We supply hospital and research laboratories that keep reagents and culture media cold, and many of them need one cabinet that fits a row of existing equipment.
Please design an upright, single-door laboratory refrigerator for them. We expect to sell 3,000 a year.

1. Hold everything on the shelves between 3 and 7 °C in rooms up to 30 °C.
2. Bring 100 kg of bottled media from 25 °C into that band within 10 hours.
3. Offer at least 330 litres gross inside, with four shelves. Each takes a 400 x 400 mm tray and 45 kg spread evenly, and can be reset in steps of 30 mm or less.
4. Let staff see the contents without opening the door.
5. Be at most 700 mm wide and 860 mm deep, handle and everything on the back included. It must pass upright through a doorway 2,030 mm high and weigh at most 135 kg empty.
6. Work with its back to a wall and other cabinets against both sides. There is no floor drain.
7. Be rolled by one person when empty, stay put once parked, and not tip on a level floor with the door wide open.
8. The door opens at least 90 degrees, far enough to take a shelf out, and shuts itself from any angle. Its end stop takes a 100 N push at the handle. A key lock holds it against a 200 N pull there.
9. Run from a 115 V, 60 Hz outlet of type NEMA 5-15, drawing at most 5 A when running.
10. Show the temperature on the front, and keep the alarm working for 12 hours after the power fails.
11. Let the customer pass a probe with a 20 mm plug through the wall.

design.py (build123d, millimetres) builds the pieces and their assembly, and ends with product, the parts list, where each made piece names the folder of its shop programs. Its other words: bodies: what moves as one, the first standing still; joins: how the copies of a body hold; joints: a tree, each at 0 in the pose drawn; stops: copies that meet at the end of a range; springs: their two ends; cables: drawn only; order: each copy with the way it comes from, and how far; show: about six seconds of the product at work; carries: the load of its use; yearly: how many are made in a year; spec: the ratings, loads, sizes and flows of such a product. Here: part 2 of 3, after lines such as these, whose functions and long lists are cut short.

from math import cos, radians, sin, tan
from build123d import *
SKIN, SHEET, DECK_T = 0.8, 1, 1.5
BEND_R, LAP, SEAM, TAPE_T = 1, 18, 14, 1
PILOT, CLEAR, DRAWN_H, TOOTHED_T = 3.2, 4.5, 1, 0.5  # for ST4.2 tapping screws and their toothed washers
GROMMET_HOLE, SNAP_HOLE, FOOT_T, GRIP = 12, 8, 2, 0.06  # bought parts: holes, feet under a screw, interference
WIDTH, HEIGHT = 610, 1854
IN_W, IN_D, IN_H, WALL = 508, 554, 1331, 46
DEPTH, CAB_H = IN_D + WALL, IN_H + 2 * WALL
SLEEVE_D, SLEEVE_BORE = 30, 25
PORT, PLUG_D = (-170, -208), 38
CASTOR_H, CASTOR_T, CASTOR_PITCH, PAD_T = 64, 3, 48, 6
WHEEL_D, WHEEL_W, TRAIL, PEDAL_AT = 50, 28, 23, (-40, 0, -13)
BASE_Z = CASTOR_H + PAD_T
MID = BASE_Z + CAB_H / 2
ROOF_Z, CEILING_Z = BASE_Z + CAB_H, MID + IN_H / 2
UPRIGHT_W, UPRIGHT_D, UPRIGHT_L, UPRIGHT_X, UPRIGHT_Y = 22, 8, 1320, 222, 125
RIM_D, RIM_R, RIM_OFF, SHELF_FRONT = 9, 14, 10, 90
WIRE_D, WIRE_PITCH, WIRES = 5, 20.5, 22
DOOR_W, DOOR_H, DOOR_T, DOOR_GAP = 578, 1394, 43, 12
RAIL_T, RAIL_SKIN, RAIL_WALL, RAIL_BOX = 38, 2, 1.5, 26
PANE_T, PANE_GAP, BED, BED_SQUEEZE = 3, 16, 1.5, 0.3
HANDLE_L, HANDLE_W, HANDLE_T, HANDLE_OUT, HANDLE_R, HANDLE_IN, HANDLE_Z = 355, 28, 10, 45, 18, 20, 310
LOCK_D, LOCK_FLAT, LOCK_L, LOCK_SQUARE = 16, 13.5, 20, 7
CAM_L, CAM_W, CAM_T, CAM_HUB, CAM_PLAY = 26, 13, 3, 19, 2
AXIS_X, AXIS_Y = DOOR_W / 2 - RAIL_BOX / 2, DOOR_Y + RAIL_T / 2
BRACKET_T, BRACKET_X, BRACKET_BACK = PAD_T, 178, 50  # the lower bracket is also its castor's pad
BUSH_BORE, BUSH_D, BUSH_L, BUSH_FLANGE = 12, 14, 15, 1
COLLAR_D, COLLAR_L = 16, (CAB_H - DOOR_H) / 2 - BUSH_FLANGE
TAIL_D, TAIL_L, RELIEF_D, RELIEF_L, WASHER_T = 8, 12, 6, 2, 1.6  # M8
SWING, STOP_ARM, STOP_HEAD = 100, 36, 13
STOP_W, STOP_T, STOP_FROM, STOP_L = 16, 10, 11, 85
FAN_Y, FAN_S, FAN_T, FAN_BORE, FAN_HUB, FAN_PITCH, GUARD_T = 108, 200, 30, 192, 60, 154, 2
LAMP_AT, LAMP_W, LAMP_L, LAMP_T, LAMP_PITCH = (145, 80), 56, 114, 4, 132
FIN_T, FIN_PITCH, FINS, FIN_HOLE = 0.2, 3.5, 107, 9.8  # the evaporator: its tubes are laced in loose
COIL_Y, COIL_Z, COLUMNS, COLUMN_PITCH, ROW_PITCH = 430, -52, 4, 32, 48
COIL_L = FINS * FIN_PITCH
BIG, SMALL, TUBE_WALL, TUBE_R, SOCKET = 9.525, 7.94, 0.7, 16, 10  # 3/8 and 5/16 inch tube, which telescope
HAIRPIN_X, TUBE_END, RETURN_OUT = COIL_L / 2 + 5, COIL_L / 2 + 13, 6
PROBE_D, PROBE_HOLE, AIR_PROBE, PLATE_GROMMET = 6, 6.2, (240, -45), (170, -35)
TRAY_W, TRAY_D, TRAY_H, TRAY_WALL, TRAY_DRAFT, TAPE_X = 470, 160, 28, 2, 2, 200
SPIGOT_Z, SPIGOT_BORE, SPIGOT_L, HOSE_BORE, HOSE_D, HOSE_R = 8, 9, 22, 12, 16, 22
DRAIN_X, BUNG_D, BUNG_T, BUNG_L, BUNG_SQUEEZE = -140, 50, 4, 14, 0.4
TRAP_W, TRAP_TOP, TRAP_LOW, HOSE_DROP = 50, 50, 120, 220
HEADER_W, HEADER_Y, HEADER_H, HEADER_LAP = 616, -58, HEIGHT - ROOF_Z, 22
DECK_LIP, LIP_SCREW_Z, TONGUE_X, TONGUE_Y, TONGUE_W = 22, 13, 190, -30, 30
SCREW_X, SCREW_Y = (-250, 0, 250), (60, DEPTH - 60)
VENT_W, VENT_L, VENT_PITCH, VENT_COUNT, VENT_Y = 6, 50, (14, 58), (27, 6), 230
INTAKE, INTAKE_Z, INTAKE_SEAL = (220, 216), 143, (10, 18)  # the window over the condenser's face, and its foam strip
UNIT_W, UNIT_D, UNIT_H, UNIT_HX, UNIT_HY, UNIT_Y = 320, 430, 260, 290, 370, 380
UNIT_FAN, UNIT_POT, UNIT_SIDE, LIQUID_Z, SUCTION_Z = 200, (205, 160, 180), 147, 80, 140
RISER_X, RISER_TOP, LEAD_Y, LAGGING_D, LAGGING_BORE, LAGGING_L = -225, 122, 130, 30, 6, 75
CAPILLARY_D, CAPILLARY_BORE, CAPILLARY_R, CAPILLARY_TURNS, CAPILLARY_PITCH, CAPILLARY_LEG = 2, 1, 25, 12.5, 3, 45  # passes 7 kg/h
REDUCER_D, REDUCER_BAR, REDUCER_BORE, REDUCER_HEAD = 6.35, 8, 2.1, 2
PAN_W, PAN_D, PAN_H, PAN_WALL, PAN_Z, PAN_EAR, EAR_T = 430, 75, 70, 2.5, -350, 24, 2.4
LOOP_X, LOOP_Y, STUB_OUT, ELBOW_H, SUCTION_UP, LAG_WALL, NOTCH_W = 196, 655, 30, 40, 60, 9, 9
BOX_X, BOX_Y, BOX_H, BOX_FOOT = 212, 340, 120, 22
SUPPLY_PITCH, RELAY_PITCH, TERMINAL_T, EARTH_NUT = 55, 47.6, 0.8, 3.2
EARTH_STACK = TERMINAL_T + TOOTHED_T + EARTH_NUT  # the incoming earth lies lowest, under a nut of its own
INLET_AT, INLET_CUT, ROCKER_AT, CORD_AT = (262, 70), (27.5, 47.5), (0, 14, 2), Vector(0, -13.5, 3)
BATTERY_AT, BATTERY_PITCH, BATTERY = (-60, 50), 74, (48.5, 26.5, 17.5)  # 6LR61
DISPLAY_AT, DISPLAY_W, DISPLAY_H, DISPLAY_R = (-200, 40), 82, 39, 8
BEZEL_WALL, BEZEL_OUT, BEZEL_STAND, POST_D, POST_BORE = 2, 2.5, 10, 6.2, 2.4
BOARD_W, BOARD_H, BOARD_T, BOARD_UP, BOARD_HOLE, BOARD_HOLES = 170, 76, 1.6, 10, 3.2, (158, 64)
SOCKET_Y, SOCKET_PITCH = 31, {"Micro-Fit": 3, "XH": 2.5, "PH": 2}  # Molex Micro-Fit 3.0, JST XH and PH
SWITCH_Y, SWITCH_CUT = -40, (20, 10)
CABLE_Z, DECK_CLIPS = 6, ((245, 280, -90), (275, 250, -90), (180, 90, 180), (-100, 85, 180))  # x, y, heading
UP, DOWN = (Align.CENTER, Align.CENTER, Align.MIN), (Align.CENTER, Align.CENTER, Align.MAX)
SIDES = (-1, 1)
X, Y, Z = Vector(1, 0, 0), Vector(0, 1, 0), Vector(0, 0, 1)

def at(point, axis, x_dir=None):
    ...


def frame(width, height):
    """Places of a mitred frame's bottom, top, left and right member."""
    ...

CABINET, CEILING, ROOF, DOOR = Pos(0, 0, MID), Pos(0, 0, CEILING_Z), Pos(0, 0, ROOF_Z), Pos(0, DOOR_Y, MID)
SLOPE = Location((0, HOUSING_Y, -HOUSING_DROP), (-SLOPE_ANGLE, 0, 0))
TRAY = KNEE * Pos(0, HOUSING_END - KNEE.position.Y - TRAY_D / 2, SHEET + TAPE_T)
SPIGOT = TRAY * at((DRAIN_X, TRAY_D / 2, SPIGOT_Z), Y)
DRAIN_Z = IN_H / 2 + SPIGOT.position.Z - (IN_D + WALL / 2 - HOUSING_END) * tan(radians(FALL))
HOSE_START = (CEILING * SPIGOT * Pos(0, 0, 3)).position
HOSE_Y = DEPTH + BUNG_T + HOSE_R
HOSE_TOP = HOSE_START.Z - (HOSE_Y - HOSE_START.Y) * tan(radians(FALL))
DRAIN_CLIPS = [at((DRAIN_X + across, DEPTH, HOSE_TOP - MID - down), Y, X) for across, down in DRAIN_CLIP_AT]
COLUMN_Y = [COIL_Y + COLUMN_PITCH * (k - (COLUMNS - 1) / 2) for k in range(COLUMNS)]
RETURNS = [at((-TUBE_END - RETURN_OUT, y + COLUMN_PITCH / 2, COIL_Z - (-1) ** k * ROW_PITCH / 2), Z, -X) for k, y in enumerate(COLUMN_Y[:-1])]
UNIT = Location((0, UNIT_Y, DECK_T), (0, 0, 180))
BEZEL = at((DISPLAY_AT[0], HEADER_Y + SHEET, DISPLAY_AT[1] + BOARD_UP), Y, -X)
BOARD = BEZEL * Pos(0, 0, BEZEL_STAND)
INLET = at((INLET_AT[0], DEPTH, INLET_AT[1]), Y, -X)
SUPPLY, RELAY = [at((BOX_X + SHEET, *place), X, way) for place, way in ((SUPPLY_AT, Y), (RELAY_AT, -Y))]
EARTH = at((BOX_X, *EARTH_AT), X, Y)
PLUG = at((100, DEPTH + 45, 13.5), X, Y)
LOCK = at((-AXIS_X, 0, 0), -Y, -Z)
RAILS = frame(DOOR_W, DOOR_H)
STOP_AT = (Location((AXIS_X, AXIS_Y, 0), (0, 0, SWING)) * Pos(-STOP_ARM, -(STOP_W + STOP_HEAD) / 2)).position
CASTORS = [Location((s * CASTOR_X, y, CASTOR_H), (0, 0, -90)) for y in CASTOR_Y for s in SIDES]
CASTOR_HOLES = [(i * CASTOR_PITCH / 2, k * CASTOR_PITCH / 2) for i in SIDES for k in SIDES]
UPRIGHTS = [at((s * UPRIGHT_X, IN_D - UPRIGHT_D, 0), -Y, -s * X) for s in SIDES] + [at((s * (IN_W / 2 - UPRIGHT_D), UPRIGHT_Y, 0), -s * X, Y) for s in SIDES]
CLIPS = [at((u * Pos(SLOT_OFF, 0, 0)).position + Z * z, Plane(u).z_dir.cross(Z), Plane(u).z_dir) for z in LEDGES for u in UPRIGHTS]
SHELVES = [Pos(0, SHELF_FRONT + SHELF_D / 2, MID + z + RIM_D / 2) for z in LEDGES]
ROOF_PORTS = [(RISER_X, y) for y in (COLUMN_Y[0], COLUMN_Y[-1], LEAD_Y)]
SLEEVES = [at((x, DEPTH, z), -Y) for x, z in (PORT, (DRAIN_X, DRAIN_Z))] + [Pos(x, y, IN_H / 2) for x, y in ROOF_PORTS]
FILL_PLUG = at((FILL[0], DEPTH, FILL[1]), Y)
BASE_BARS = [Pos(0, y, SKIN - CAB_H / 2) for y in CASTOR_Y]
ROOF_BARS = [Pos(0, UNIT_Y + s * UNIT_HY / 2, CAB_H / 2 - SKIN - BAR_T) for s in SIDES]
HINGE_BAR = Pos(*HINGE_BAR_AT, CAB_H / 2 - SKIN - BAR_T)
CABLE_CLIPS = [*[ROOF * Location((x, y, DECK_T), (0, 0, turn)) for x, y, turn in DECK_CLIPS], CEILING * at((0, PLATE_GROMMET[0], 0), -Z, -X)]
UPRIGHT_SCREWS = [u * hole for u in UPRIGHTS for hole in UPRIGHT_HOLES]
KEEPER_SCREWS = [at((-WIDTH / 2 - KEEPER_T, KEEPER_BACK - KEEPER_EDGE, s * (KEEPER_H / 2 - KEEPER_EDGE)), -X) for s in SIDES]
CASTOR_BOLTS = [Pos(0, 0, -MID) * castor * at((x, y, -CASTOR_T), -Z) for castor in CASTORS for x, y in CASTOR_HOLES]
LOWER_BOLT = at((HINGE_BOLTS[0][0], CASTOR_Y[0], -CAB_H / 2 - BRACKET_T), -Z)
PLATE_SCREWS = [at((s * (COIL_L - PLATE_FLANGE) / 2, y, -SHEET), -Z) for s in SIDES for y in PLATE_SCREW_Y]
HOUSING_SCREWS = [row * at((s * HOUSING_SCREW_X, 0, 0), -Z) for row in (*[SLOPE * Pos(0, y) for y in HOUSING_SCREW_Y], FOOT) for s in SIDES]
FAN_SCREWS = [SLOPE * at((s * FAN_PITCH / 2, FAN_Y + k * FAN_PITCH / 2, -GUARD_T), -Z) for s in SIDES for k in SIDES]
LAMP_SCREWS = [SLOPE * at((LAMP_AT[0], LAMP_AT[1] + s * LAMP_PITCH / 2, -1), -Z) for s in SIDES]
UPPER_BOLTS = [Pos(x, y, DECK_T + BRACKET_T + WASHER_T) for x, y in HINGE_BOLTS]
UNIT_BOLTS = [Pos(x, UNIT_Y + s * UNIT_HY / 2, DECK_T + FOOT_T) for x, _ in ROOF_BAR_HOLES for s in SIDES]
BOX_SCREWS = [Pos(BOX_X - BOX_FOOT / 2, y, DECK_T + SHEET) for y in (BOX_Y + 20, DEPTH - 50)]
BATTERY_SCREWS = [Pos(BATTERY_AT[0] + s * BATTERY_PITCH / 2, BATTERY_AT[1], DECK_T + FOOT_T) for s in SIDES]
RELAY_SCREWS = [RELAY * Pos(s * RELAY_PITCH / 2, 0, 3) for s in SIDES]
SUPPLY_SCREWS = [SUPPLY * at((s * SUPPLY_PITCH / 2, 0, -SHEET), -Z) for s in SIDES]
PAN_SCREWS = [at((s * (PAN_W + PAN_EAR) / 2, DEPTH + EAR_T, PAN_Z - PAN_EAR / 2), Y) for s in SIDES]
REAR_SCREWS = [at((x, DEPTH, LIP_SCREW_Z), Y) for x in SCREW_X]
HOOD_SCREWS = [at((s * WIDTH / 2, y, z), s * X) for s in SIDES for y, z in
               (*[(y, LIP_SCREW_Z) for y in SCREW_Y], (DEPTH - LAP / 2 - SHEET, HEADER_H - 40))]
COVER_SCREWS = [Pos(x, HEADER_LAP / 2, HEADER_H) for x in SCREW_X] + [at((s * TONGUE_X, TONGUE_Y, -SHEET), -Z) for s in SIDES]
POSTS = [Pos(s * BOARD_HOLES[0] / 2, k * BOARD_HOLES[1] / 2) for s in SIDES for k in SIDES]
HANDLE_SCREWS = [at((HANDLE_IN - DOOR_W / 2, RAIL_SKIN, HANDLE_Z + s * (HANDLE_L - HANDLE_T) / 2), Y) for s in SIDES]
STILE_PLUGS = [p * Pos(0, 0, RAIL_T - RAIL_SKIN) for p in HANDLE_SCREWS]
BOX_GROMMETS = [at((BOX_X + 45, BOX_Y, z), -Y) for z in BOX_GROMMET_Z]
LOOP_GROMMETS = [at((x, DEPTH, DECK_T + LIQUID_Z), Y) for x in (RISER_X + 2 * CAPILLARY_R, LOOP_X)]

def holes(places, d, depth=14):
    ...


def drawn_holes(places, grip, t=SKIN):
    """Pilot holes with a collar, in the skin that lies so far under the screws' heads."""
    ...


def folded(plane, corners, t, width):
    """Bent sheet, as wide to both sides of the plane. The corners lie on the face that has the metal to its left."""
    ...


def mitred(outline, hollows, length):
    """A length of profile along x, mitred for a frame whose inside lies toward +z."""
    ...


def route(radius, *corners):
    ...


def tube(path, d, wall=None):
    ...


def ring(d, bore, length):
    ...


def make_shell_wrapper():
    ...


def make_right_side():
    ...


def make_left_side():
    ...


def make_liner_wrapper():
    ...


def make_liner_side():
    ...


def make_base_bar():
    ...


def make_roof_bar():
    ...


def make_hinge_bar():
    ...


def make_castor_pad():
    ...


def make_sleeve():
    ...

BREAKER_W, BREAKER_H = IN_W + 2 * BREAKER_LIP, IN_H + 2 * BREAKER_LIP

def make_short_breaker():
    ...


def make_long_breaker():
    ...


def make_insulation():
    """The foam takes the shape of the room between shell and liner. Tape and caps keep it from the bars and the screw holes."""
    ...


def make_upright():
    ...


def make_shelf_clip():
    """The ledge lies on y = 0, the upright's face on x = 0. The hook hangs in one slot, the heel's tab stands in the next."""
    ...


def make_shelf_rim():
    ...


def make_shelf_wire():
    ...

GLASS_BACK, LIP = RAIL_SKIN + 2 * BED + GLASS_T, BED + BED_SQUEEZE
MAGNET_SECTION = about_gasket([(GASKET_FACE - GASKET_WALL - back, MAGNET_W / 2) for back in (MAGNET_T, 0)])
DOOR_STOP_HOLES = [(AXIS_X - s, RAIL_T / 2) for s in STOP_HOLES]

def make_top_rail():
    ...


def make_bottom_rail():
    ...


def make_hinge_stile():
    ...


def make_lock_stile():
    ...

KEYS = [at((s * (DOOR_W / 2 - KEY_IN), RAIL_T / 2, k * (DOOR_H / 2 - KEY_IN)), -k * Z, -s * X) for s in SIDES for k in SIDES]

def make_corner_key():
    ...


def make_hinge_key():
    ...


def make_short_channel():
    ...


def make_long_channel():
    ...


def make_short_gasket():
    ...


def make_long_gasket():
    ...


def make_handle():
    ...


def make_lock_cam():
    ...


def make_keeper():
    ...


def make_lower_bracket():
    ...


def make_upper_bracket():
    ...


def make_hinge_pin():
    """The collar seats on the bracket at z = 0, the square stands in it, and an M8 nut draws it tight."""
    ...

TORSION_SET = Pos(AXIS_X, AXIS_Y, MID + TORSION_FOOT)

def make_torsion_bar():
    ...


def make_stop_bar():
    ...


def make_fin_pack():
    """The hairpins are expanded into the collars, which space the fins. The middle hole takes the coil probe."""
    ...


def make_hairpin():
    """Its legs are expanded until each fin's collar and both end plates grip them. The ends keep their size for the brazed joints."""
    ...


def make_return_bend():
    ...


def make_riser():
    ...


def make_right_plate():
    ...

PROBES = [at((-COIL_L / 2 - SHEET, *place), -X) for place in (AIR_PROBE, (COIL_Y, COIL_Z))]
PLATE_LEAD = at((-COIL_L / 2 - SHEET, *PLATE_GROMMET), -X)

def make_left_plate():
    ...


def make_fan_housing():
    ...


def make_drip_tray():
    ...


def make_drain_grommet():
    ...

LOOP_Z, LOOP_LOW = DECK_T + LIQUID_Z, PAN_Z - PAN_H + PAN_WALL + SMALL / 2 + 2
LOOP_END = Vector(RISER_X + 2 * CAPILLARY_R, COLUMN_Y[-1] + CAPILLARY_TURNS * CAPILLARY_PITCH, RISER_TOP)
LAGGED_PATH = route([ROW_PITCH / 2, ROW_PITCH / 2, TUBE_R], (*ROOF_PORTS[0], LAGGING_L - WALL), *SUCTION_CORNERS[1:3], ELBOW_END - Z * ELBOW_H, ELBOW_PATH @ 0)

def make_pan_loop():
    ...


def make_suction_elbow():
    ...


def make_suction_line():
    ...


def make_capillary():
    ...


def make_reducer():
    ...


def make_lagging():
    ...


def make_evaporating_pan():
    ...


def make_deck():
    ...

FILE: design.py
def make_hood():
    x, h = WIDTH / 2, HEADER_H - SHEET
    with BuildPart() as hood:
        add(folded(Plane.XZ.offset(-DEPTH / 2), [(x, 0), (x, h), (-x, h), (-x, 0)], SHEET, DEPTH))
        with Locations((0, VENT_Y, h)), GridLocations(*VENT_PITCH, *VENT_COUNT):
            Box(VENT_W, VENT_L, 4 * SHEET, mode=Mode.SUBTRACT)
        holes(HOOD_SCREWS, CLEAR)
        drawn_holes(COVER_SCREWS[:len(SCREW_X)], SHEET, SHEET)
    return hood.part


REAR_H = HEADER_H - 3 * SHEET


def make_rear_panel():
    """Its slots pass down over the pan loop, which then hangs in two grommets at their ends."""
    x, bend, low = WIDTH / 2 - SHEET, BEND_R + SHEET, DECK_LIP + 2
    with BuildPart() as panel:
        add(folded(Plane.XY.offset((REAR_H + low) / 2), [(x, DEPTH - LAP - 2), (x, DEPTH), (-x, DEPTH), (-x, DEPTH - LAP - 2)], SHEET, REAR_H - low))
        with BuildSketch(Plane.XZ.offset(-DEPTH)):
            Rectangle(2 * (x - bend), low, align=(Align.CENTER, Align.MIN))
        extrude(amount=SHEET)
        with BuildSketch(Plane.XZ.offset(-DEPTH)):
            with Locations(*[(p.position.X, 0) for p in LOOP_GROMMETS]):
                Rectangle(NOTCH_W, 2 * LOOP_Z)
            with Locations(INLET_AT):
                Rectangle(*INLET_CUT)
            with Locations((0, INTAKE_Z)):
                RectangleRounded(*INTAKE, 5)
        extrude(amount=SHEET, mode=Mode.SUBTRACT)
        holes(LOOP_GROMMETS, GROMMET_HOLE)
        holes(REAR_SCREWS, CLEAR)
        holes(HOOD_SCREWS[2::3], PILOT, 3)
    return panel.part


def make_header_cover():
    x, bend = HEADER_W / 2, BEND_R + SHEET
    with BuildPart() as cover:
        add(folded(Plane.YZ, [(HEADER_LAP, HEADER_H), (HEADER_Y, HEADER_H), (HEADER_Y, -SHEET), (-2, -SHEET)], SHEET, 2 * (x - bend)))
        add(folded(Plane.XY.offset((HEADER_H - SHEET) / 2), [(-x, HEADER_LAP), (-x, HEADER_Y), (x, HEADER_Y), (x, HEADER_LAP)], SHEET, HEADER_H + SHEET - 2 * bend))
        with BuildSketch(Plane.XZ.offset(-HEADER_Y)):
            with Locations(DISPLAY_AT):
                RectangleRounded(DISPLAY_W + 0.6, DISPLAY_H + 0.6, DISPLAY_R + 0.3)
        extrude(amount=-SHEET, mode=Mode.SUBTRACT)
        with BuildSketch():
            with Locations((AXIS_X, 0)):
                SlotCenterToCenter(-2 * AXIS_Y, COLLAR_D + 6, rotation=90)
            with Locations((0, SWITCH_Y)):
                Rectangle(*SWITCH_CUT)
        extrude(amount=-SHEET, mode=Mode.SUBTRACT)
        holes(COVER_SCREWS, CLEAR)
    return cover.part


def make_control_box():
    """Deck, hood and rear panel are its other three walls."""
    right, back, bend = WIDTH / 2 - 5, DEPTH - 5, BEND_R + SHEET
    with BuildPart() as box:
        add(folded(Plane.XZ.offset(-(BOX_Y + bend + back) / 2), [(right, BOX_H), (BOX_X, BOX_H), (BOX_X, DECK_T + SHEET), (BOX_X - BOX_FOOT, DECK_T + SHEET)],
                   SHEET, back - BOX_Y - bend))
        add(folded(Plane.XY.offset((BOX_H + DECK_T) / 2), [(BOX_X, BOX_Y + 9), (BOX_X, BOX_Y), (right, BOX_Y)], SHEET, BOX_H - DECK_T - 2 * bend))
        holes(BOX_GROMMETS, GROMMET_HOLE)
        holes(BOX_SCREWS, CLEAR)
        holes(RELAY_SCREWS, PILOT)
        holes(SUPPLY_SCREWS, 3.4)
        holes([EARTH], CLEAR)
    return box.part


def make_bezel():
    """Smoked window on a flange that is taped behind the cover. The posts carry the board, the rib backs its sockets."""
    with BuildPart() as bezel:
        with BuildSketch():
            RectangleRounded(BOARD_W, BOARD_H + 2, 4)
        extrude(amount=BEZEL_WALL, taper=1)
        with BuildSketch(Plane.XY.offset(BEZEL_WALL)):
            with Locations(*POSTS):
                Circle(POST_D / 2)
            with Locations((0, SOCKET_Y + 4)):
                SlotOverall(0.8 * BOARD_W, 0.7 * BEZEL_WALL)
        extrude(amount=BEZEL_STAND - BEZEL_WALL, taper=1)
        fillet([edge for root in bezel.faces().filter_by(Plane.XY).sort_by(Axis.Z)[1].inner_wires() for edge in root.edges()], 0.5)
        for wall, mode in ((0, Mode.ADD), (BEZEL_WALL, Mode.SUBTRACT)):
            with BuildSketch(Plane((0, -BOARD_UP, wall))):
                RectangleRounded(DISPLAY_W - 2 * wall, DISPLAY_H - 2 * wall, DISPLAY_R - wall)
            extrude(amount=-BEZEL_OUT, taper=2, mode=mode)
            fillet(bezel.edges(Select.LAST).group_by(Axis.Z)[0], 2.4 - wall)
        with Locations(*POSTS), Locations((0, 0, BEZEL_STAND)):
            Cone(POST_BORE / 2 - 0.08, POST_BORE / 2, BEZEL_STAND - 0.7 * BEZEL_WALL, align=DOWN, mode=Mode.SUBTRACT)
    return bezel.part


def make_controller_board():
    with BuildPart() as board:
        Box(BOARD_W, BOARD_H, BOARD_T, align=UP)
        holes(POSTS, BOARD_HOLE)
    return board.part


# ---------------------------------------------------------------- bought parts

def make_screw(d, length, head_d, head_h, socket=None):
    """With a hexagon socket of that size, or a cross recess."""
    with BuildPart() as screw:
        Cylinder(head_d / 2, head_h, align=UP)
        fillet(screw.edges().group_by(Axis.Z)[-1], 0.1 * d if head_h == d else 0.6 * head_h)
        with BuildSketch(Plane.XY.offset(head_h)):
            if socket:
                RegularPolygon(socket / 2, 6, major_radius=False)
            else:
                with PolarLocations(0, 2, angular_range=180):
                    Rectangle(d, d / 5)
        extrude(amount=-head_h / 2, mode=Mode.SUBTRACT)
        Cylinder(d / 2, length, align=DOWN)
    return screw.part


def make_nut(d, flats, height):
    with BuildPart() as nut:
        with BuildSketch():
            RegularPolygon(flats / 2, 6, major_radius=False)
            Circle(d / 2, mode=Mode.SUBTRACT)
        extrude(amount=height)
    return nut.part


def make_round(d, length):
    with BuildPart() as part:
        Cylinder(d / 2, length, align=UP)
    return part.part


def make_bush():
    with BuildPart() as bush:
        Cylinder(10, BUSH_FLANGE, align=UP)
        Cylinder((BUSH_D + GRIP) / 2, BUSH_L - BUSH_FLANGE, align=DOWN)
        Hole(BUSH_BORE / 2)
    return bush.part


def make_port_plug():
    with BuildPart() as plug:
        Cylinder(PLUG_D / 2, 3, align=UP)
        fillet(plug.edges().group_by(Axis.Z)[-1], 2)
        with Locations((0, 0, -12)):
            add(ring(SLEEVE_BORE + 0.6, SLEEVE_BORE - 4, 12))
    return plug.part


def make_cable_grommet():
    with BuildPart() as grommet:
        Cylinder(GROMMET_HOLE / 2 + 2, 2, align=UP)
        Cylinder(GROMMET_HOLE / 2, SHEET, align=DOWN)
        with Locations((0, 0, -SHEET)):
            Cone(GROMMET_HOLE / 2, GROMMET_HOLE / 2 + 1, 2, align=DOWN)
        Hole(4)
    return grommet.part


GLASS_W, GLASS_H = DOOR_W - 2 * (RAIL_BOX + BED), DOOR_H - 2 * (RAIL_BOX + BED)

def make_pane():
    with BuildPart() as pane:
        Box(GLASS_W, PANE_T, GLASS_H)
    return pane.part


def make_pane_spacer():
    with BuildPart() as spacer:
        Box(GLASS_W, PANE_GAP, GLASS_H)
        Box(GLASS_W - 14, PANE_GAP, GLASS_H - 14, mode=Mode.SUBTRACT)
    return spacer.part


def make_lock_barrel():
    with BuildPart() as barrel:
        Cylinder(LOCK_D / 2, LOCK_L - 0.2, align=DOWN)
        Box(LOCK_D, LOCK_FLAT, 2 * LOCK_L, mode=Mode.INTERSECT)
        Cylinder(9.5, 2, align=UP)
        chamfer(barrel.edges().group_by(Axis.Z)[-1], 0.8)
        with BuildSketch(Plane.YZ):  # snaps
            Polygon((-7.4, -RAIL_SKIN - 0.1), (-6, -12), (6, -12), (7.4, -RAIL_SKIN - 0.1), align=None)
        extrude(amount=3, both=True)
        Hole(5.55)
    return barrel.part


def make_lock_plug():
    with BuildPart() as plug:
        with Locations((0, 0, 2)):
            Cylinder(5.5, LOCK_L + 2, align=DOWN)
            Box(6.8, 2.3, 16, align=DOWN, mode=Mode.SUBTRACT)
        Box(LOCK_SQUARE, LOCK_SQUARE, LOCK_L + CAM_T, align=DOWN)
        with Locations((0, 0, -LOCK_L - CAM_T)):  # the groove for the cam's clip
            Cylinder(3.5, 2, align=DOWN)
            with Locations((0, 0, -0.75)):
                add(ring(8, 5, 0.75), mode=Mode.SUBTRACT)
    return plug.part


def make_e_clip():
    with BuildPart() as clip:
        add(ring(11, 5, 0.7))
        Box(11, 4.1, 2, align=(Align.MIN, Align.CENTER, Align.CENTER), mode=Mode.SUBTRACT)
    return clip.part


def make_castor_plate():
    with BuildPart() as plate:
        with BuildSketch():
            RectangleRounded(60, 60, 5)
        extrude(amount=-CASTOR_T)
        holes(CASTOR_HOLES, 6.6)
        Cylinder(18, 6, align=DOWN)
        Cylinder(4, 11, align=DOWN)
    return plate.part


AXLE = at((-TRAIL, 0, WHEEL_D / 2 - CASTOR_H), Y)


def make_castor_fork():
    with BuildPart() as fork:
        with BuildSketch(Plane.XZ):
            Polygon((18, -8), (-45, -8), (-45, -17), (-30, -45), (-18, -45), (18, -14), align=None)
        extrude(amount=WHEEL_W / 2 + 4.5, both=True)
        with Locations((0, 0, -11), (-60, 0, 0)):
            Box(80, WHEEL_W + 4, 60, align=DOWN, mode=Mode.SUBTRACT)
        with Locations((0, 0, -6)):
            Cylinder(20, 2, align=DOWN)
        Hole(4.1)
        with Locations(AXLE):
            Cylinder(4, WHEEL_W + 13)
        with Locations(at(PEDAL_AT, Y)):
            Cylinder(2.5, WHEEL_W + 11)
    return fork.part


def make_castor_wheel():
    with BuildPart() as wheel:
        with Locations(AXLE):
            Cylinder(WHEEL_D / 2, WHEEL_W)
            fillet(wheel.edges().filter_by(GeomType.CIRCLE), 3)
            Cylinder(7, WHEEL_W + 3.6)
            Hole(4.1)
    return wheel.part


def make_castor_pedal():
    with BuildPart() as pedal:
        with Locations(at(PEDAL_AT, Y)):
            Cylinder(4, WHEEL_W + 3)
        with Locations(Location(PEDAL_AT, (0, -8, 0)) * Pos(-16, 0, 0)):
            Box(28, WHEEL_W + 3, 2.5)
        holes([at(PEDAL_AT, Y)], 5.2)
    return pedal.part


def make_fan_frame():
    with BuildPart() as fan:
        with BuildSketch():
            RectangleRounded(FAN_S, FAN_S, 25)
            Circle(FAN_BORE / 2, mode=Mode.SUBTRACT)
            with GridLocations(FAN_PITCH, FAN_PITCH, 2, 2):
                Circle(1.65, mode=Mode.SUBTRACT)
        extrude(amount=FAN_T)
        with BuildSketch(Plane.XY.offset(FAN_T)):
            Circle(FAN_HUB / 2)
            Rectangle(FAN_S, 6)
            Rectangle(6, FAN_S)
        extrude(amount=-4)
        with Locations((0, 0, 6)):
            Cylinder(3, FAN_T - 6, align=UP)
    return fan.part


def rotor(d, hub, length, blades, lean):
    with BuildPart() as wheel:
        with PolarLocations(0, blades), Locations(Location((d / 4 + 8, 0, 0), (lean, 0, 0))):
            Box(d / 2 - 16, d * 0.2, 1.5)
        Cylinder(d / 2, 40, mode=Mode.INTERSECT)
        Cylinder(hub / 2, length)
        Hole(3.1)
    return wheel.part


def make_fan_guard():
    with BuildPart() as guard:
        with BuildSketch():
            for r in range(FAN_BORE // 2 + 2, 20, -9):
                Circle(r)
                Circle(r - GUARD_T, mode=Mode.SUBTRACT)
            Circle(18)
            for angle in (-45, 45):
                Rectangle(FAN_PITCH * 2 ** 0.5, 5, rotation=angle)
            with GridLocations(FAN_PITCH, FAN_PITCH, 2, 2):
                Circle(4.5)
                Circle(CLEAR / 2, mode=Mode.SUBTRACT)
        extrude(amount=-GUARD_T)
    return guard.part


def make_lamp():
    with BuildPart() as lamp:
        Box(LAMP_W, LAMP_L, LAMP_T, align=DOWN)
        with BuildSketch():
            SlotCenterToCenter(LAMP_PITCH, 10, rotation=90)
        extrude(amount=-1)
        holes([(0, s * LAMP_PITCH / 2) for s in SIDES], CLEAR)
    return lamp.part


def snap_plug(head_d, head_h, panel):
    with BuildPart() as plug:
        Cylinder(head_d / 2, head_h, align=UP)
        Cylinder(SNAP_HOLE / 2 - 0.15, panel + 0.1, align=DOWN)
        with Locations((0, 0, -panel - 0.1)):
            Cone(SNAP_HOLE / 2 - 0.3, SNAP_HOLE / 2 + 0.35, 1.4, align=DOWN)
    return plug.part


def make_probe():
    with BuildPart() as probe:
        add(snap_plug(12, 4, SHEET))
        Cylinder(PROBE_D / 2, 40, align=DOWN)
    return probe.part


HOSE_PATH = route(HOSE_R, HOSE_START, *[(DRAIN_X + k * TRAP_W, HOSE_Y, HOSE_TOP - down) for k, down in
                                        ((0, 0), (0, TRAP_LOW), (1, TRAP_LOW), (1, TRAP_TOP), (2, TRAP_TOP), (2, HOSE_DROP))])


def make_trap_tie():
    with BuildPart() as tie:
        with BuildSketch():
            SlotCenterToCenter(TRAP_W, HOSE_D + 2.6)
            SlotCenterToCenter(TRAP_W, HOSE_D, mode=Mode.SUBTRACT)
        extrude(amount=2.4, both=True)
    return tie.part


def make_drain_clip():
    stand = HOSE_Y - DEPTH
    with BuildPart() as clip:
        add(snap_plug(HOSE_D + 4, 2, SKIN))
        with BuildSketch(Plane.XZ):
            Rectangle(6, stand, align=(Align.CENTER, Align.MIN))
            with Locations((0, stand)):
                Circle(HOSE_D / 2 + 2)
                Circle(HOSE_D / 2, mode=Mode.SUBTRACT)
                Rectangle(HOSE_D - 4, HOSE_D, align=(Align.CENTER, Align.MIN), mode=Mode.SUBTRACT)
        extrude(amount=6, both=True)
    return clip.part


def make_intake_seal():
    width, height = INTAKE_SEAL
    with BuildPart() as seal:
        Box(INTAKE[0] + 2 * width, INTAKE[1] + 2 * width, height, align=UP)
        Box(*INTAKE, height, align=UP, mode=Mode.SUBTRACT)
    return seal.part


def make_riser_lagging():
    with BuildPart() as lagging:
        add(ring(BIG + 2 * LAG_WALL, BIG, RISER_TOP + WALL - LAGGING_L))
        Box(2 * LAG_WALL, 1, RISER_TOP, align=(Align.MIN, Align.CENTER, Align.MIN), mode=Mode.SUBTRACT)
    return lagging.part


def make_cable_clip():
    with BuildPart() as clip:
        Box(16, 16, 1.5, align=UP)
        with Locations(at((-4, 0, CABLE_Z), X)):
            add(ring(10, 7, 8))
    return clip.part


UNIT_FRONT, UNIT_MID = -UNIT_D / 2, UNIT_H / 2 + 10
UNIT_POT_Y = UNIT_FRONT + 172 + UNIT_POT[1] / 2
UNIT_ROTOR = at((0, UNIT_FRONT + 100, UNIT_MID), -Y)
UNIT_BOX = Vector(0, UNIT_POT_Y + UNIT_POT[1] / 2 + 15, 148)


def make_unit_frame():
    low = (Align.CENTER, Align.MIN, Align.MIN)
    with BuildPart() as base:
        with Locations((0, UNIT_FRONT, 18)):  # a tray on two feet
            Box(UNIT_W - 60, UNIT_D, 2, align=low)
        with Locations(*[(s * (UNIT_W / 2 - 31), UNIT_FRONT, 0) for s in SIDES]):
            Box(2, UNIT_D, 20, align=low)
        with Locations(*[(s * (UNIT_W / 2 - 16), UNIT_FRONT, 0) for s in SIDES]):
            Box(32, UNIT_D, 2, align=low)
        with GridLocations(UNIT_HX, UNIT_HY, 2, 2):
            Cylinder(4.25, 10, mode=Mode.SUBTRACT)
        with Locations((0, UNIT_FRONT + 8, 20)):  # condenser and shroud
            Box(UNIT_W - 80, 80, UNIT_H - 20, align=low)
        with Locations((0, UNIT_FRONT + 8, UNIT_MID)), GridLocations(12, 1, 19, 1):
            Box(8, 124, UNIT_H - 30, mode=Mode.SUBTRACT)
        with Locations((0, UNIT_FRONT + 68, 21.5)):
            Box(UNIT_W - 83, 18.5, UNIT_H - 23, align=low, mode=Mode.SUBTRACT)
        with Locations(UNIT_ROTOR):
            Cylinder(UNIT_FAN / 2 + 5.5, 29)
            Cylinder(UNIT_FAN / 2 + 4, 32, mode=Mode.SUBTRACT)
            Cylinder(3, 32)
            with Locations((0, 0, -37)):  # the fan's motor on its bracket
                Cylinder(38, 45)
            with Locations(Location((0, 0, -16), (0, 0, 45)), Location((0, 0, -16), (0, 0, -45))):
                Box(UNIT_FAN + 10, 14, 3)
            with Locations((0, 0, -17)):  # its guard
                add([ring(d, d - 4, GUARD_T) for d in range(UNIT_FAN, 80, -18)])
    return base.part


def make_compressor():
    a, b, h = UNIT_POT
    with BuildPart() as compressor:
        with BuildSketch(Plane((0, UNIT_POT_Y, 36))):
            Ellipse(a / 2, b / 2)
        extrude(amount=h)
        fillet(compressor.edges().group_by(Axis.Z)[0] + compressor.edges().group_by(Axis.Z)[-1], 28)
        with Locations((0, UNIT_POT_Y, 35)):  # foot plate on four rubber feet
            Box(a - 10, b - 10, 3)
        with Locations((0, UNIT_POT_Y, 29)), GridLocations(a - 32, b - 32, 2, 2):
            Cylinder(10, 18)
    return compressor.part


def make_starter_box():
    with BuildPart() as box:
        with Locations(UNIT_BOX):
            Box(62, 30, 56)
    return box.part


def make_unit_pipes():
    pot, coil, inlet = UNIT_POT[0] / 2, 40 - UNIT_W / 2, UNIT_FRONT + 38
    with BuildPart() as pipes:
        add(tube(route(12, (-pot, UNIT_POT_Y, 130), (-UNIT_SIDE, UNIT_POT_Y, 130), (-UNIT_SIDE, inlet, 130), (coil, inlet, 130)), REDUCER_D))  # hot gas, drawn solid
        with Locations(at((-UNIT_SIDE, UNIT_POT_Y - 20, LIQUID_Z), Y)):  # drier
            Cylinder(10, 90)
            Hole(2.4)
        add(tube(route(12, (coil, inlet, LIQUID_Z), (-UNIT_SIDE, inlet, LIQUID_Z), (-UNIT_SIDE, UNIT_D / 2, LIQUID_Z)), REDUCER_D, TUBE_WALL))
        add(tube(route(12, (pot, UNIT_POT_Y, SUCTION_Z), (UNIT_SIDE, UNIT_POT_Y, SUCTION_Z), (UNIT_SIDE, UNIT_D / 2, SUCTION_Z)), BIG, TUBE_WALL))
    return pipes.part


SUPPLY_ENDS = [Vector(32, 7.62 * k - 18.7, 17.5) for k in range(5)]  # L, N, earth, minus, plus
RELAY_ENDS = [Vector(s * 24.3, k * 12.7, 17) for s in SIDES for k in SIDES]  # mains 1 and 2, control 3 and 4
INLET_ENDS = [Vector(-4, 17.5, -32), Vector(4, 17.5, -32), Vector(0, -11.5, -32)]  # L and N behind fuse and switch, earth


def make_power_supply():
    with BuildPart() as supply:
        Box(78, 51, 14.5, align=UP)
        with Locations((-7, 0, 0)):
            Box(64, 51, 28, align=UP)
        with Locations(*SUPPLY_ENDS):
            Cylinder(2.7, 3, align=DOWN)
        holes([(s * SUPPLY_PITCH / 2, 0) for s in SIDES], 3, 3)
    return supply.part


def make_relay():
    with BuildPart() as relay:
        Box(60, 45, 14, align=UP)
        Box(36, 45, 23, align=UP)
        with Locations(*[(s * 24.5, 0, 3) for s in SIDES]):
            Box(11, 10, 20, align=UP, mode=Mode.SUBTRACT)
        with Locations(*RELAY_ENDS):
            Cylinder(4, 3, align=DOWN)
        holes([(s * RELAY_PITCH / 2, 0) for s in SIDES], CLEAR)
    return relay.part


def make_inlet():
    """IEC 60320 C14."""
    with BuildPart() as inlet:
        Box(31, 51.5, 3, align=UP)
        Box(INLET_CUT[0] - 0.4, INLET_CUT[1] - 0.4, 24, align=DOWN)
        with BuildSketch(Plane.XZ):  # snaps
            Polygon((-14.7, -SHEET - 0.1), (-13, -8), (13, -8), (14.7, -SHEET - 0.1), align=None)
        extrude(amount=4, both=True)
        with Locations(CORD_AT):
            Box(24, 16, 16.5, align=DOWN, mode=Mode.SUBTRACT)
        with Locations(ROCKER_AT):
            Box(19.2, 13, 16, mode=Mode.SUBTRACT)
        with Locations(*INLET_ENDS):
            Box(0.8, 4.8, 8, align=UP)
    return inlet.part


def make_rocker():
    with BuildPart() as rocker:
        with BuildSketch(Plane.XZ):
            Polygon((-8.8, 3.2), (-8.2, -3), (8.2, -3), (8.8, 3.2), (0, 1.8), align=None)
        extrude(amount=6.3, both=True)
    return rocker.part


def make_connector():
    """IEC 60320 C13."""
    with BuildPart() as connector:
        Box(24 + GRIP, 16, 16.5, align=DOWN)
        with BuildSketch():
            RectangleRounded(28, 20, 4)
        extrude(amount=32, taper=6)
    return connector.part


def make_mains_plug():
    """NEMA 5-15P."""
    with BuildPart() as plug:
        with BuildSketch():
            RectangleRounded(26, 27, 8)
        extrude(amount=40, taper=8)
        with Locations(*[(s * 6.35, 5.2) for s in SIDES]):
            Box(1.5, 6.35, 17.5, align=DOWN)
        with Locations((0, -6.7)):
            Cylinder(2.4, 20.6, align=DOWN)
    return plug.part


def make_ring_terminal():
    with BuildPart() as terminal:
        with BuildSketch():
            Circle(4.25)
            Rectangle(12, 3.4, align=(Align.MIN, Align.CENTER))
            Circle(2.15, mode=Mode.SUBTRACT)
        extrude(amount=TERMINAL_T)
        with Locations(at((8, 0, 2.3), X)):
            Cylinder(2.3, 10, align=UP)
    return terminal.part


def make_battery_holder():
    with BuildPart() as holder:
        Box(BATTERY_PITCH + 12, 14, FOOT_T, align=UP)
        Box(54, 30, 14, align=UP)
        with Locations((0, 0, FOOT_T)):
            Box(*Vector(BATTERY) - GRIP * X, align=UP, mode=Mode.SUBTRACT)
        holes([(s * BATTERY_PITCH / 2, 0) for s in SIDES], CLEAR)
    return holder.part


def make_battery():
    with BuildPart() as battery:
        Box(*BATTERY, align=UP)
        fillet(battery.edges().filter_by(Axis.X), 2)
    return battery.part


def make_door_switch():
    w, d = SWITCH_CUT
    with BuildPart() as switch:
        with BuildSketch(Plane.XZ):
            Polygon((-3, -8), (3, -8), (14, 0), (w / 2, 0), (w / 2, SHEET), (w / 2 + 0.6, SHEET), (w / 2 - 1, 14),
                    (1 - w / 2, 14), (-w / 2 - 0.6, SHEET), (-w / 2, SHEET), (-w / 2, 0), (-14, 0), align=None)
        extrude(amount=d / 2 - 0.1, both=True)
    return switch.part


if __name__ == "__main__":
    tapping, long_tapping, toothed = make_screw(4.2, 9.5, 8, 3.1), make_screw(4.2, 16, 8, 3.1), ring(8, 4.3, TOOTHED_T)
    m6, m8 = make_screw(6, 16, 10, 6, 5), make_screw(8, 16, 13, 8, 6)
    castor_bolt, stop_screw, handle_screw = make_screw(6, 16, 10.5, 3.3, 4), make_screw(6, 25, 10.5, 3.3, 4), make_screw(4, 12, 7, 4, 3)
    liner_side, sleeve, plug, pin, bush = make_liner_side(), make_sleeve(), make_port_plug(), make_hinge_pin(), make_bush()
    base_bar, roof_bar = make_base_bar(), make_roof_bar()
    upright, spacer, clip, rim, wire = make_upright(), ring(8, CLEAR, UPRIGHT_D - SHEET), make_shelf_clip(), make_shelf_rim(), make_shelf_wire()
    plate, fork, wheel, pedal = make_castor_plate(), make_castor_fork(), make_castor_wheel(), make_castor_pedal()
    hairpin, return_bend, riser, reducer = make_hairpin(), make_return_bend(), make_riser(), make_reducer()
    breakers = frame(BREAKER_W, BREAKER_H)
    pins = [Pos(AXIS_X, AXIS_Y, BASE_Z), at((AXIS_X, AXIS_Y, ROOF_Z + DECK_T), -Z, X)]
    earths = [ROOF * EARTH * Location((0, 0, SHEET + EARTH_STACK * k), (0, 0, 180 * k)) for k in range(2)]
    assembly = Compound(children=[
        CABINET * make_shell_wrapper(),  # Shell wrapper-1
        CABINET * make_left_side(),  # Left side-1
        CABINET * make_right_side(),  # Right side-1
        CABINET * make_liner_wrapper(),  # Liner wrapper-1
        *[CABINET * Rot(0, turn, 0) * liner_side for turn in (180, 0)],  # Liner side
        CABINET * make_insulation(),  # Insulation-1
        *[CABINET * p * base_bar for p in BASE_BARS],  # Base bar
        *[CABINET * p * roof_bar for p in ROOF_BARS],  # Roof bar
        CABINET * HINGE_BAR * make_hinge_bar(),  # Hinge bar-1
        *[CABINET * p * sleeve for p in SLEEVES],  # Sleeve
        *[CABINET * p * plug for p in (at((PORT[0], IN_D, PORT[1]), -Y), at((PORT[0], DEPTH, PORT[1]), Y), FILL_PLUG)],  # Port plug
        *[CABINET * p * make_short_breaker() for p in breakers[:2]],  # Short breaker
        *[CABINET * p * make_long_breaker() for p in breakers[2:]],  # Long breaker
        *[p * make_castor_pad() for p in CASTORS[:1] + CASTORS[2:]],  # Castor pad
        *[p * plate for p in CASTORS],  # Castor plate
        *[p * fork for p in CASTORS],  # Castor fork
        *[p * wheel for p in CASTORS],  # Castor wheel
        *[p * pedal for p in CASTORS[:2]],  # Castor pedal
        *[CABINET * p * castor_bolt for p in CASTOR_BOLTS],  # Castor bolt with thread lock
        *[CABINET * p * upright for p in UPRIGHTS],  # Upright
        *[CABINET * p * Pos(0, 0, -UPRIGHT_D) * spacer for p in UPRIGHT_SCREWS],  # Upright spacer
        *[CABINET * p * long_tapping for p in UPRIGHT_SCREWS],  # Upright screw
        *[CABINET * p * clip for p in CLIPS],  # Shelf clip
        *[p * rim for p in SHELVES],  # Shelf rim
        *[p * q * wire for p in SHELVES for q in Pos(0, 0, (RIM_D + WIRE_D) / 2 - 0.04) * GridLocations(WIRE_PITCH, 0, WIRES, 1).locations],  # Shelf wire
        CEILING * at((FIN_PITCH / 2 - COIL_L / 2, COIL_Y, COIL_Z), X, Y) * make_fin_pack(),  # Fin pack-1
        *[CEILING * at((HAIRPIN_X, y, COIL_Z), Y, X) * hairpin for y in COLUMN_Y],  # Hairpin
        *[CEILING * p * return_bend for p in RETURNS],  # Return bend
        *[CEILING * Pos(0, y, COIL_Z + ROW_PITCH / 2) * riser for _, y in ROOF_PORTS[:2]],  # Riser
        CEILING * make_left_plate(),  # Left plate-1
        CEILING * make_right_plate(),  # Right plate-1

        *[CEILING * p * tapping for p in PLATE_SCREWS],  # Plate screw
        *[CEILING * p * make_probe() for p in PROBES],  # Probe
        *[p * make_cable_grommet() for p in (CEILING * PLATE_LEAD, *ROOF * BOX_GROMMETS)],  # Cable grommet
        *[p * make_cable_clip() for p in CABLE_CLIPS],  # Cable clip
        CEILING * make_fan_housing(),  # Fan housing-1
        *[CEILING * p * tapping for p in HOUSING_SCREWS],  # Housing screw
        CEILING * SLOPE * Pos(0, FAN_Y, SHEET) * make_fan_frame(),  # Fan frame-1
        CEILING * SLOPE * Pos(0, FAN_Y, SHEET + FAN_T / 2 - 2) * rotor(FAN_BORE - 4, FAN_HUB, FAN_T - 5, 9, 28),  # Fan rotor-1
        CEILING * SLOPE * Pos(0, FAN_Y) * make_fan_guard(),  # Fan guard-1
        *[CEILING * p * long_tapping for p in FAN_SCREWS],  # Fan screw
        CEILING * SLOPE * Pos(*LAMP_AT) * make_lamp(),  # Lamp-1
        *[CEILING * p * tapping for p in LAMP_SCREWS],  # Lamp screw
        *[CEILING * TRAY * Pos(s * TAPE_X, 0) * Box(25, TRAY_D - 20, TAPE_T, align=DOWN) for s in SIDES],  # Tray tape
        CEILING * TRAY * make_drip_tray(),  # Drip tray-1
        *[CABINET * at((DRAIN_X, y, DRAIN_Z), way) * make_drain_grommet() for y, way in ((IN_D, -Y), (DEPTH, Y))],  # Drain grommet
        Location() * tube(HOSE_PATH, HOSE_D, (HOSE_D - HOSE_BORE) / 2),  # Drain hose-1
        CEILING * SPIGOT * Pos(0, 0, 7) * ring(HOSE_D + 2, HOSE_D, 8),  # Hose clip-1
        Pos(DRAIN_X + TRAP_W / 2, HOSE_Y, HOSE_TOP - (TRAP_TOP + TRAP_LOW) / 2) * make_trap_tie(),  # Trap tie-1
        *[CABINET * p * make_drain_clip() for p in DRAIN_CLIPS],  # Drain clip
        ROOF * Pos(0, DEPTH + PAN_D / 2, PAN_Z) * make_evaporating_pan(),  # Evaporating pan-1
        *[ROOF * p * tapping for p in PAN_SCREWS],  # Pan screw
        ROOF * make_deck(),  # Deck-1
        ROOF * UNIT * make_unit_frame(),  # Condenser-1
        ROOF * UNIT * UNIT_ROTOR * rotor(UNIT_FAN, 48, 22, 5, 32),  # Condenser fan-1
        ROOF * UNIT * make_compressor(),  # Compressor-1
        ROOF * UNIT * make_starter_box(),  # Starter box-1
        ROOF * UNIT * make_unit_pipes(),  # Unit pipes-1
        *[ROOF * p * m8 for p in UNIT_BOLTS],  # Unit bolt with thread lock
        ROOF * make_pan_loop(),  # Pan loop-1
        *[ROOF * Pos(p) * reducer for p in (Vector(*ROOF_PORTS[1], RISER_TOP), LOOP_END)],  # Reducer
        ROOF * Pos(RISER_X + CAPILLARY_R, COLUMN_Y[-1], RISER_TOP + CAPILLARY_LEG - 15) * make_capillary(),  # Capillary-1
        ROOF * make_suction_elbow(),  # Suction elbow-1
        ROOF * make_suction_line(),  # Suction line-1
        *[CEILING * Pos(x, y) * make_lagging() for x, y in ROOF_PORTS],  # Lagging
        ROOF * tube(LAGGED_PATH, BIG + 2 * LAG_WALL, LAG_WALL),  # Suction lagging-1
        ROOF * Pos(*ROOF_PORTS[1], LAGGING_L - WALL) * make_riser_lagging(),  # Riser lagging-1
        ROOF * make_control_box(),  # Control box-1
        *[ROOF * p * tapping for p in BOX_SCREWS],  # Box screw
        ROOF * SUPPLY * make_power_supply(),  # Power supply-1
        *[ROOF * p * make_screw(3, 3, 5.6, 2.4) for p in SUPPLY_SCREWS],  # Supply screw
        ROOF * RELAY * make_relay(),  # Compressor relay-1
        *[ROOF * p * tapping for p in RELAY_SCREWS],  # Relay screw
        ROOF * EARTH * Rot(180, 0, 0) * make_screw(4, 12, 8, 3.1),  # Earth screw-1
        *[p * make_ring_terminal() for p in earths],  # Earth terminal
        *[p * Pos(0, 0, TERMINAL_T) * toothed for p in earths],  # Earth washer
        *[p * Pos(0, 0, TERMINAL_T + TOOTHED_T) * make_nut(4, 7, EARTH_NUT) for p in earths],  # Earth nut
        ROOF * Pos(*BATTERY_AT, DECK_T) * make_battery_holder(),  # Battery holder-1
        ROOF * Pos(*BATTERY_AT, DECK_T + FOOT_T) * make_battery(),  # Battery-1
        *[ROOF * p * tapping for p in BATTERY_SCREWS],  # Holder screw
        ROOF * make_rear_panel(),  # Rear panel-1
        ROOF * at((0, DEPTH - SHEET, INTAKE_Z), -Y, X) * make_intake_seal(),  # Intake seal-1
        *[ROOF * p * make_cable_grommet() for p in LOOP_GROMMETS],  # Loop grommet
        *[ROOF * p * tapping for p in REAR_SCREWS],  # Rear screw
        ROOF * INLET * make_inlet(),  # Mains inlet-1
        ROOF * INLET * Location(ROCKER_AT, (0, 9, 0)) * make_rocker(),  # Mains rocker-1
        ROOF * INLET * Pos(CORD_AT) * make_connector(),  # Cord connector-1
        PLUG * make_mains_plug(),  # Mains plug-1
        ROOF * make_hood(),  # Hood-1
        *[ROOF * p * toothed for p in HOOD_SCREWS],  # Hood washer
        *[ROOF * p * Pos(0, 0, TOOTHED_T) * tapping for p in HOOD_SCREWS],  # Hood screw
        ROOF * make_header_cover(),  # Header cover-1
        *[ROOF * p * toothed for p in COVER_SCREWS],  # Cover washer
        *[ROOF * p * Pos(0, 0, TOOTHED_T) * tapping for p in COVER_SCREWS],  # Cover screw
        ROOF * BEZEL * make_bezel(),  # Bezel-1
        ROOF * BOARD * make_controller_board(),  # Controller board-1
        *[ROOF * BOARD * p * Pos(0, 0, BOARD_T) * make_screw(2.9, 9.5, 5.6, 2.4) for p in POSTS],  # Board screw
        ROOF * Pos(0, SWITCH_Y, -SHEET) * make_door_switch(),  # Door switch-1
        Pos(0, 0, CASTOR_H) * make_lower_bracket(),  # Lower bracket-1
        ROOF * Pos(0, 0, DECK_T) * make_upper_bracket(),  # Upper bracket-1
        *[ROOF * p * Pos(0, 0, -WASHER_T) * ring(12, 6.4, WASHER_T) for p in UPPER_BOLTS],  # Hinge washer
        *[p * m6 for p in (CABINET * LOWER_BOLT, *ROOF * UPPER_BOLTS)],  # Hinge bolt with thread lock
        *[p * pin for p in pins],  # Hinge pin
        *[p * Pos(0, 0, -BRACKET_T - WASHER_T) * ring(16, 8.4, WASHER_T) for p in pins],  # Pin washer
        *[p * at((0, 0, -BRACKET_T - WASHER_T), -Z) * make_nut(8, 13, 9.2) for p in pins],  # Pin nut
        Pos(STOP_AT + Z * BASE_Z) * make_screw(8, 12, STOP_HEAD, 8, 6),  # Stop screw-1
        at(STOP_AT + Z * CASTOR_H, -Z) * make_nut(8, 13, 4),  # Stop nut-1
        CABINET * make_keeper(),  # Keeper-1
        *[CABINET * p * tapping for p in KEEPER_SCREWS],  # Keeper screw
        DOOR * RAILS[0] * make_bottom_rail(),  # Bottom rail-1
        DOOR * RAILS[1] * make_top_rail(),  # Top rail-1
        DOOR * RAILS[2] * make_lock_stile(),  # Lock stile-1
        DOOR * RAILS[3] * make_hinge_stile(),  # Hinge stile-1
        *[DOOR * p * make_corner_key() for p in KEYS[:2]],  # Corner key
        *[DOOR * p * make_hinge_key() for p in KEYS[2:]],  # Hinge key
        *[DOOR * at((AXIS_X, RAIL_T / 2, s * DOOR_H / 2), s * Z) * bush for s in SIDES],  # Hinge bush
        TORSION_SET * make_torsion_bar(),  # Torsion bar-1
        Pos(AXIS_X, AXIS_Y, MID - DOOR_H / 2) * make_stop_bar(),  # Stop bar-1
        *[DOOR * at((x, y, -DOOR_H / 2 - STOP_T), -Z) * stop_screw for x, y in DOOR_STOP_HOLES],  # Stop bar screw with thread lock
        *[DOOR * Pos(0, GLASS_BACK / 2 + RAIL_SKIN / 2 + s * (PANE_GAP + PANE_T) / 2) * make_pane() for s in SIDES],  # Glass pane
        DOOR * Pos(0, GLASS_BACK / 2 + RAIL_SKIN / 2) * make_pane_spacer(),  # Pane spacer-1
        *[DOOR * p * make_short_channel() for p in RAILS[:2]],  # Short channel
        *[DOOR * p * make_long_channel() for p in RAILS[2:]],  # Long channel
        *[DOOR * p * make_short_gasket() for p in RAILS[:2]],  # Short gasket
        *[DOOR * p * make_long_gasket() for p in RAILS[2:]],  # Long gasket
        *[DOOR * p * mitred(MAGNET_SECTION, [], DOOR_W - 2) for p in RAILS[:2]],  # Short magnet strip
        *[DOOR * p * mitred(MAGNET_SECTION, [], DOOR_H - 2) for p in RAILS[2:]],  # Long magnet strip
        Pos(0, SWITCH_Y, MID + DOOR_H / 2) * make_round(10, 3),  # Switch magnet-1
        DOOR * Pos(HANDLE_IN - DOOR_W / 2, 0, HANDLE_Z) * make_handle(),  # Handle-1
        *[DOOR * p * handle_screw for p in HANDLE_SCREWS],  # Handle screw with thread lock
        *[DOOR * p * snap_plug(11, 1, RAIL_SKIN) for p in STILE_PLUGS],  # Stile plug
        DOOR * LOCK * make_lock_barrel(),  # Lock barrel-1
        DOOR * LOCK * make_lock_plug(),  # Lock plug-1
        DOOR * LOCK * Pos(0, 0, -LOCK_L - CAM_T) * make_lock_cam(),  # Lock cam-1
        DOOR * LOCK * Location((0, 0, -LOCK_L - CAM_T - 0.7), (0, 0, 90)) * make_e_clip(),  # Cam clip-1
    ])


# ---------------------------------------------------------------- product

WHITE, PALE, SATIN, BLACK = "#eef1f0 paint", "#ccd4dc paint", "#dcdee3 aluminium", "black plastic"

MADE = {  # copies, material, finish
    "Shell wrapper": (1, "steel DC01", PALE), "Left side": (1, "steel DC01", PALE), "Right side": (1, "steel DC01", PALE),
    "Liner wrapper": (1, "steel DC01", WHITE), "Liner side": (2, "steel DC01", WHITE),
    "Base bar": (2, "mild steel S235", "zinc steel"), "Roof bar": (2, "mild steel S235", "zinc steel"), "Hinge bar": (1, "mild steel S235", "zinc steel"),
    "Sleeve": (5, "PVC", "white plastic"), "Short breaker": (2, "PVC", "light grey plastic"), "Long breaker": (2, "PVC", "light grey plastic"),
    "Upright": (4, "stainless steel 304", "stainless steel"), "Shelf clip": (16, "steel DC01", "dark grey paint"),
    "Shelf rim": (4, "structural steel S355", WHITE), "Shelf wire": (4 * WIRES, "structural steel S355", WHITE),
    "Fin pack": (1, "aluminium 1050-H14", "aluminium"), "Hairpin": (COLUMNS, "copper", "copper"), "Return bend": (COLUMNS - 1, "copper", "copper"),
    "Riser": (2, "copper", "copper"), "Left plate": (1, "stainless steel 304", "stainless steel"), "Right plate": (1, "stainless steel 304", "stainless steel"),
    "Fan housing": (1, "steel DC01", WHITE), "Drip tray": (1, "ABS", "white plastic"), "Drain grommet": (2, "rubber EPDM", "black rubber"),
    "Evaporating pan": (1, "PP", BLACK), "Deck": (1, "galvanised steel DX51D", "galvanised steel"), "Pan loop": (1, "copper", "copper"),
    "Reducer": (2, "brass C360", "brass"), "Capillary": (1, "copper", "copper"), "Suction elbow": (1, "copper", "copper"),
    "Suction line": (1, "copper", "copper"), "Lagging": (3, "foam", "black foam"), "Control box": (1, "galvanised steel DX51D", "galvanised steel"),
    "Rear panel": (1, "galvanised steel DX51D", "galvanised steel"), "Hood": (1, "steel DC01", PALE), "Header cover": (1, "steel DC01", PALE),
    "Bezel": (1, "PC", "#16181c plastic"), "Controller board": (1, "FR4", "green plastic"),
    "Lower bracket": (1, "structural steel S355", "black paint"), "Upper bracket": (1, "structural steel S355", "black paint"),
    "Hinge pin": (2, "alloy steel 42CrMo4", "zinc steel"), "Keeper": (1, "stainless steel 304", "stainless steel"),
    "Bottom rail": (1, "aluminium 6063-T6", SATIN), "Top rail": (1, "aluminium 6063-T6", SATIN),
    "Lock stile": (1, "aluminium 6063-T6", SATIN), "Hinge stile": (1, "aluminium 6063-T6", SATIN),
    "Corner key": (2, "aluminium 6063-T6", "aluminium"), "Hinge key": (2, "sintered steel", "zinc steel"),
    "Torsion bar": (1, "spring steel", "steel"), "Stop bar": (1, "mild steel S235", "black paint"),
    "Short channel": (2, "rubber EPDM", "dark grey rubber"), "Long channel": (2, "rubber EPDM", "dark grey rubber"),
    "Short gasket": (2, "TPE", "grey rubber"), "Long gasket": (2, "TPE", "grey rubber"),
    "Handle": (1, "aluminium 6063-T6", SATIN), "Lock cam": (1, "structural steel S355", "zinc steel"), "Castor pad": (3, "mild steel S235", "zinc steel"),
}
FORMED_IN_PLACE = {"Hairpin": {"set": True}}


def thread(male, d, pitch, start, end):
    return {"male": male, "d": d, "pitch": pitch, "from": list(start), "to": list(end)}


def unit(name, finish, material, grams, *threads):
    return {"bought": name, "finish": finish, "material": material, "grams": grams, "threads": list(threads)}


CASTOR = "low-profile machine swivel castor, wheel 50 x 28, plate 60 x 60, 120 kg"
CONDENSING = "refrigeration condensing unit R290, 115 V 295 W, with drier, starter and overload protector"  # 3.4 A; cools 550 W at -10 C
FAN, LOCK_SET, GLAZING = "axial fan 200 x 30, 12 V 8 W", "snap-in cam lock 16 x 20", "insulating glass unit 3-16-3, toughened"  # the lock's key isn't drawn
INLET_SET = "IEC appliance inlet with switch and fuse, C14, 10 A, snap-in, 1 mm"  # its 10 A slow fuse and its links to the switch aren't drawn
TOOTHED = unit("toothed lock washer DIN6797 M4", "zinc steel", "steel", 0.14)  # on hood and cover they bite through the paint and earth them
PIPE_FOAM = "slit closed-cell pipe insulation, 3/8 inch, wall 9"
GROMMET = unit("rubber grommet for a 12 mm hole, 12 x 8, 1 mm panel", "black rubber", "rubber", 1)
WET_SCREWS = {"Upright": (20, 16), "Fan": (4, 16), "Plate": (4, 9.5), "Housing": (6, 9.5), "Lamp": (2, 9.5), "Pan": (2, 9.5)}  # copies, length
DRY_SCREWS = {"Box": 2, "Relay": 2, "Holder": 2, "Rear": 3, "Hood": 6, "Cover": 5, "Keeper": 2}
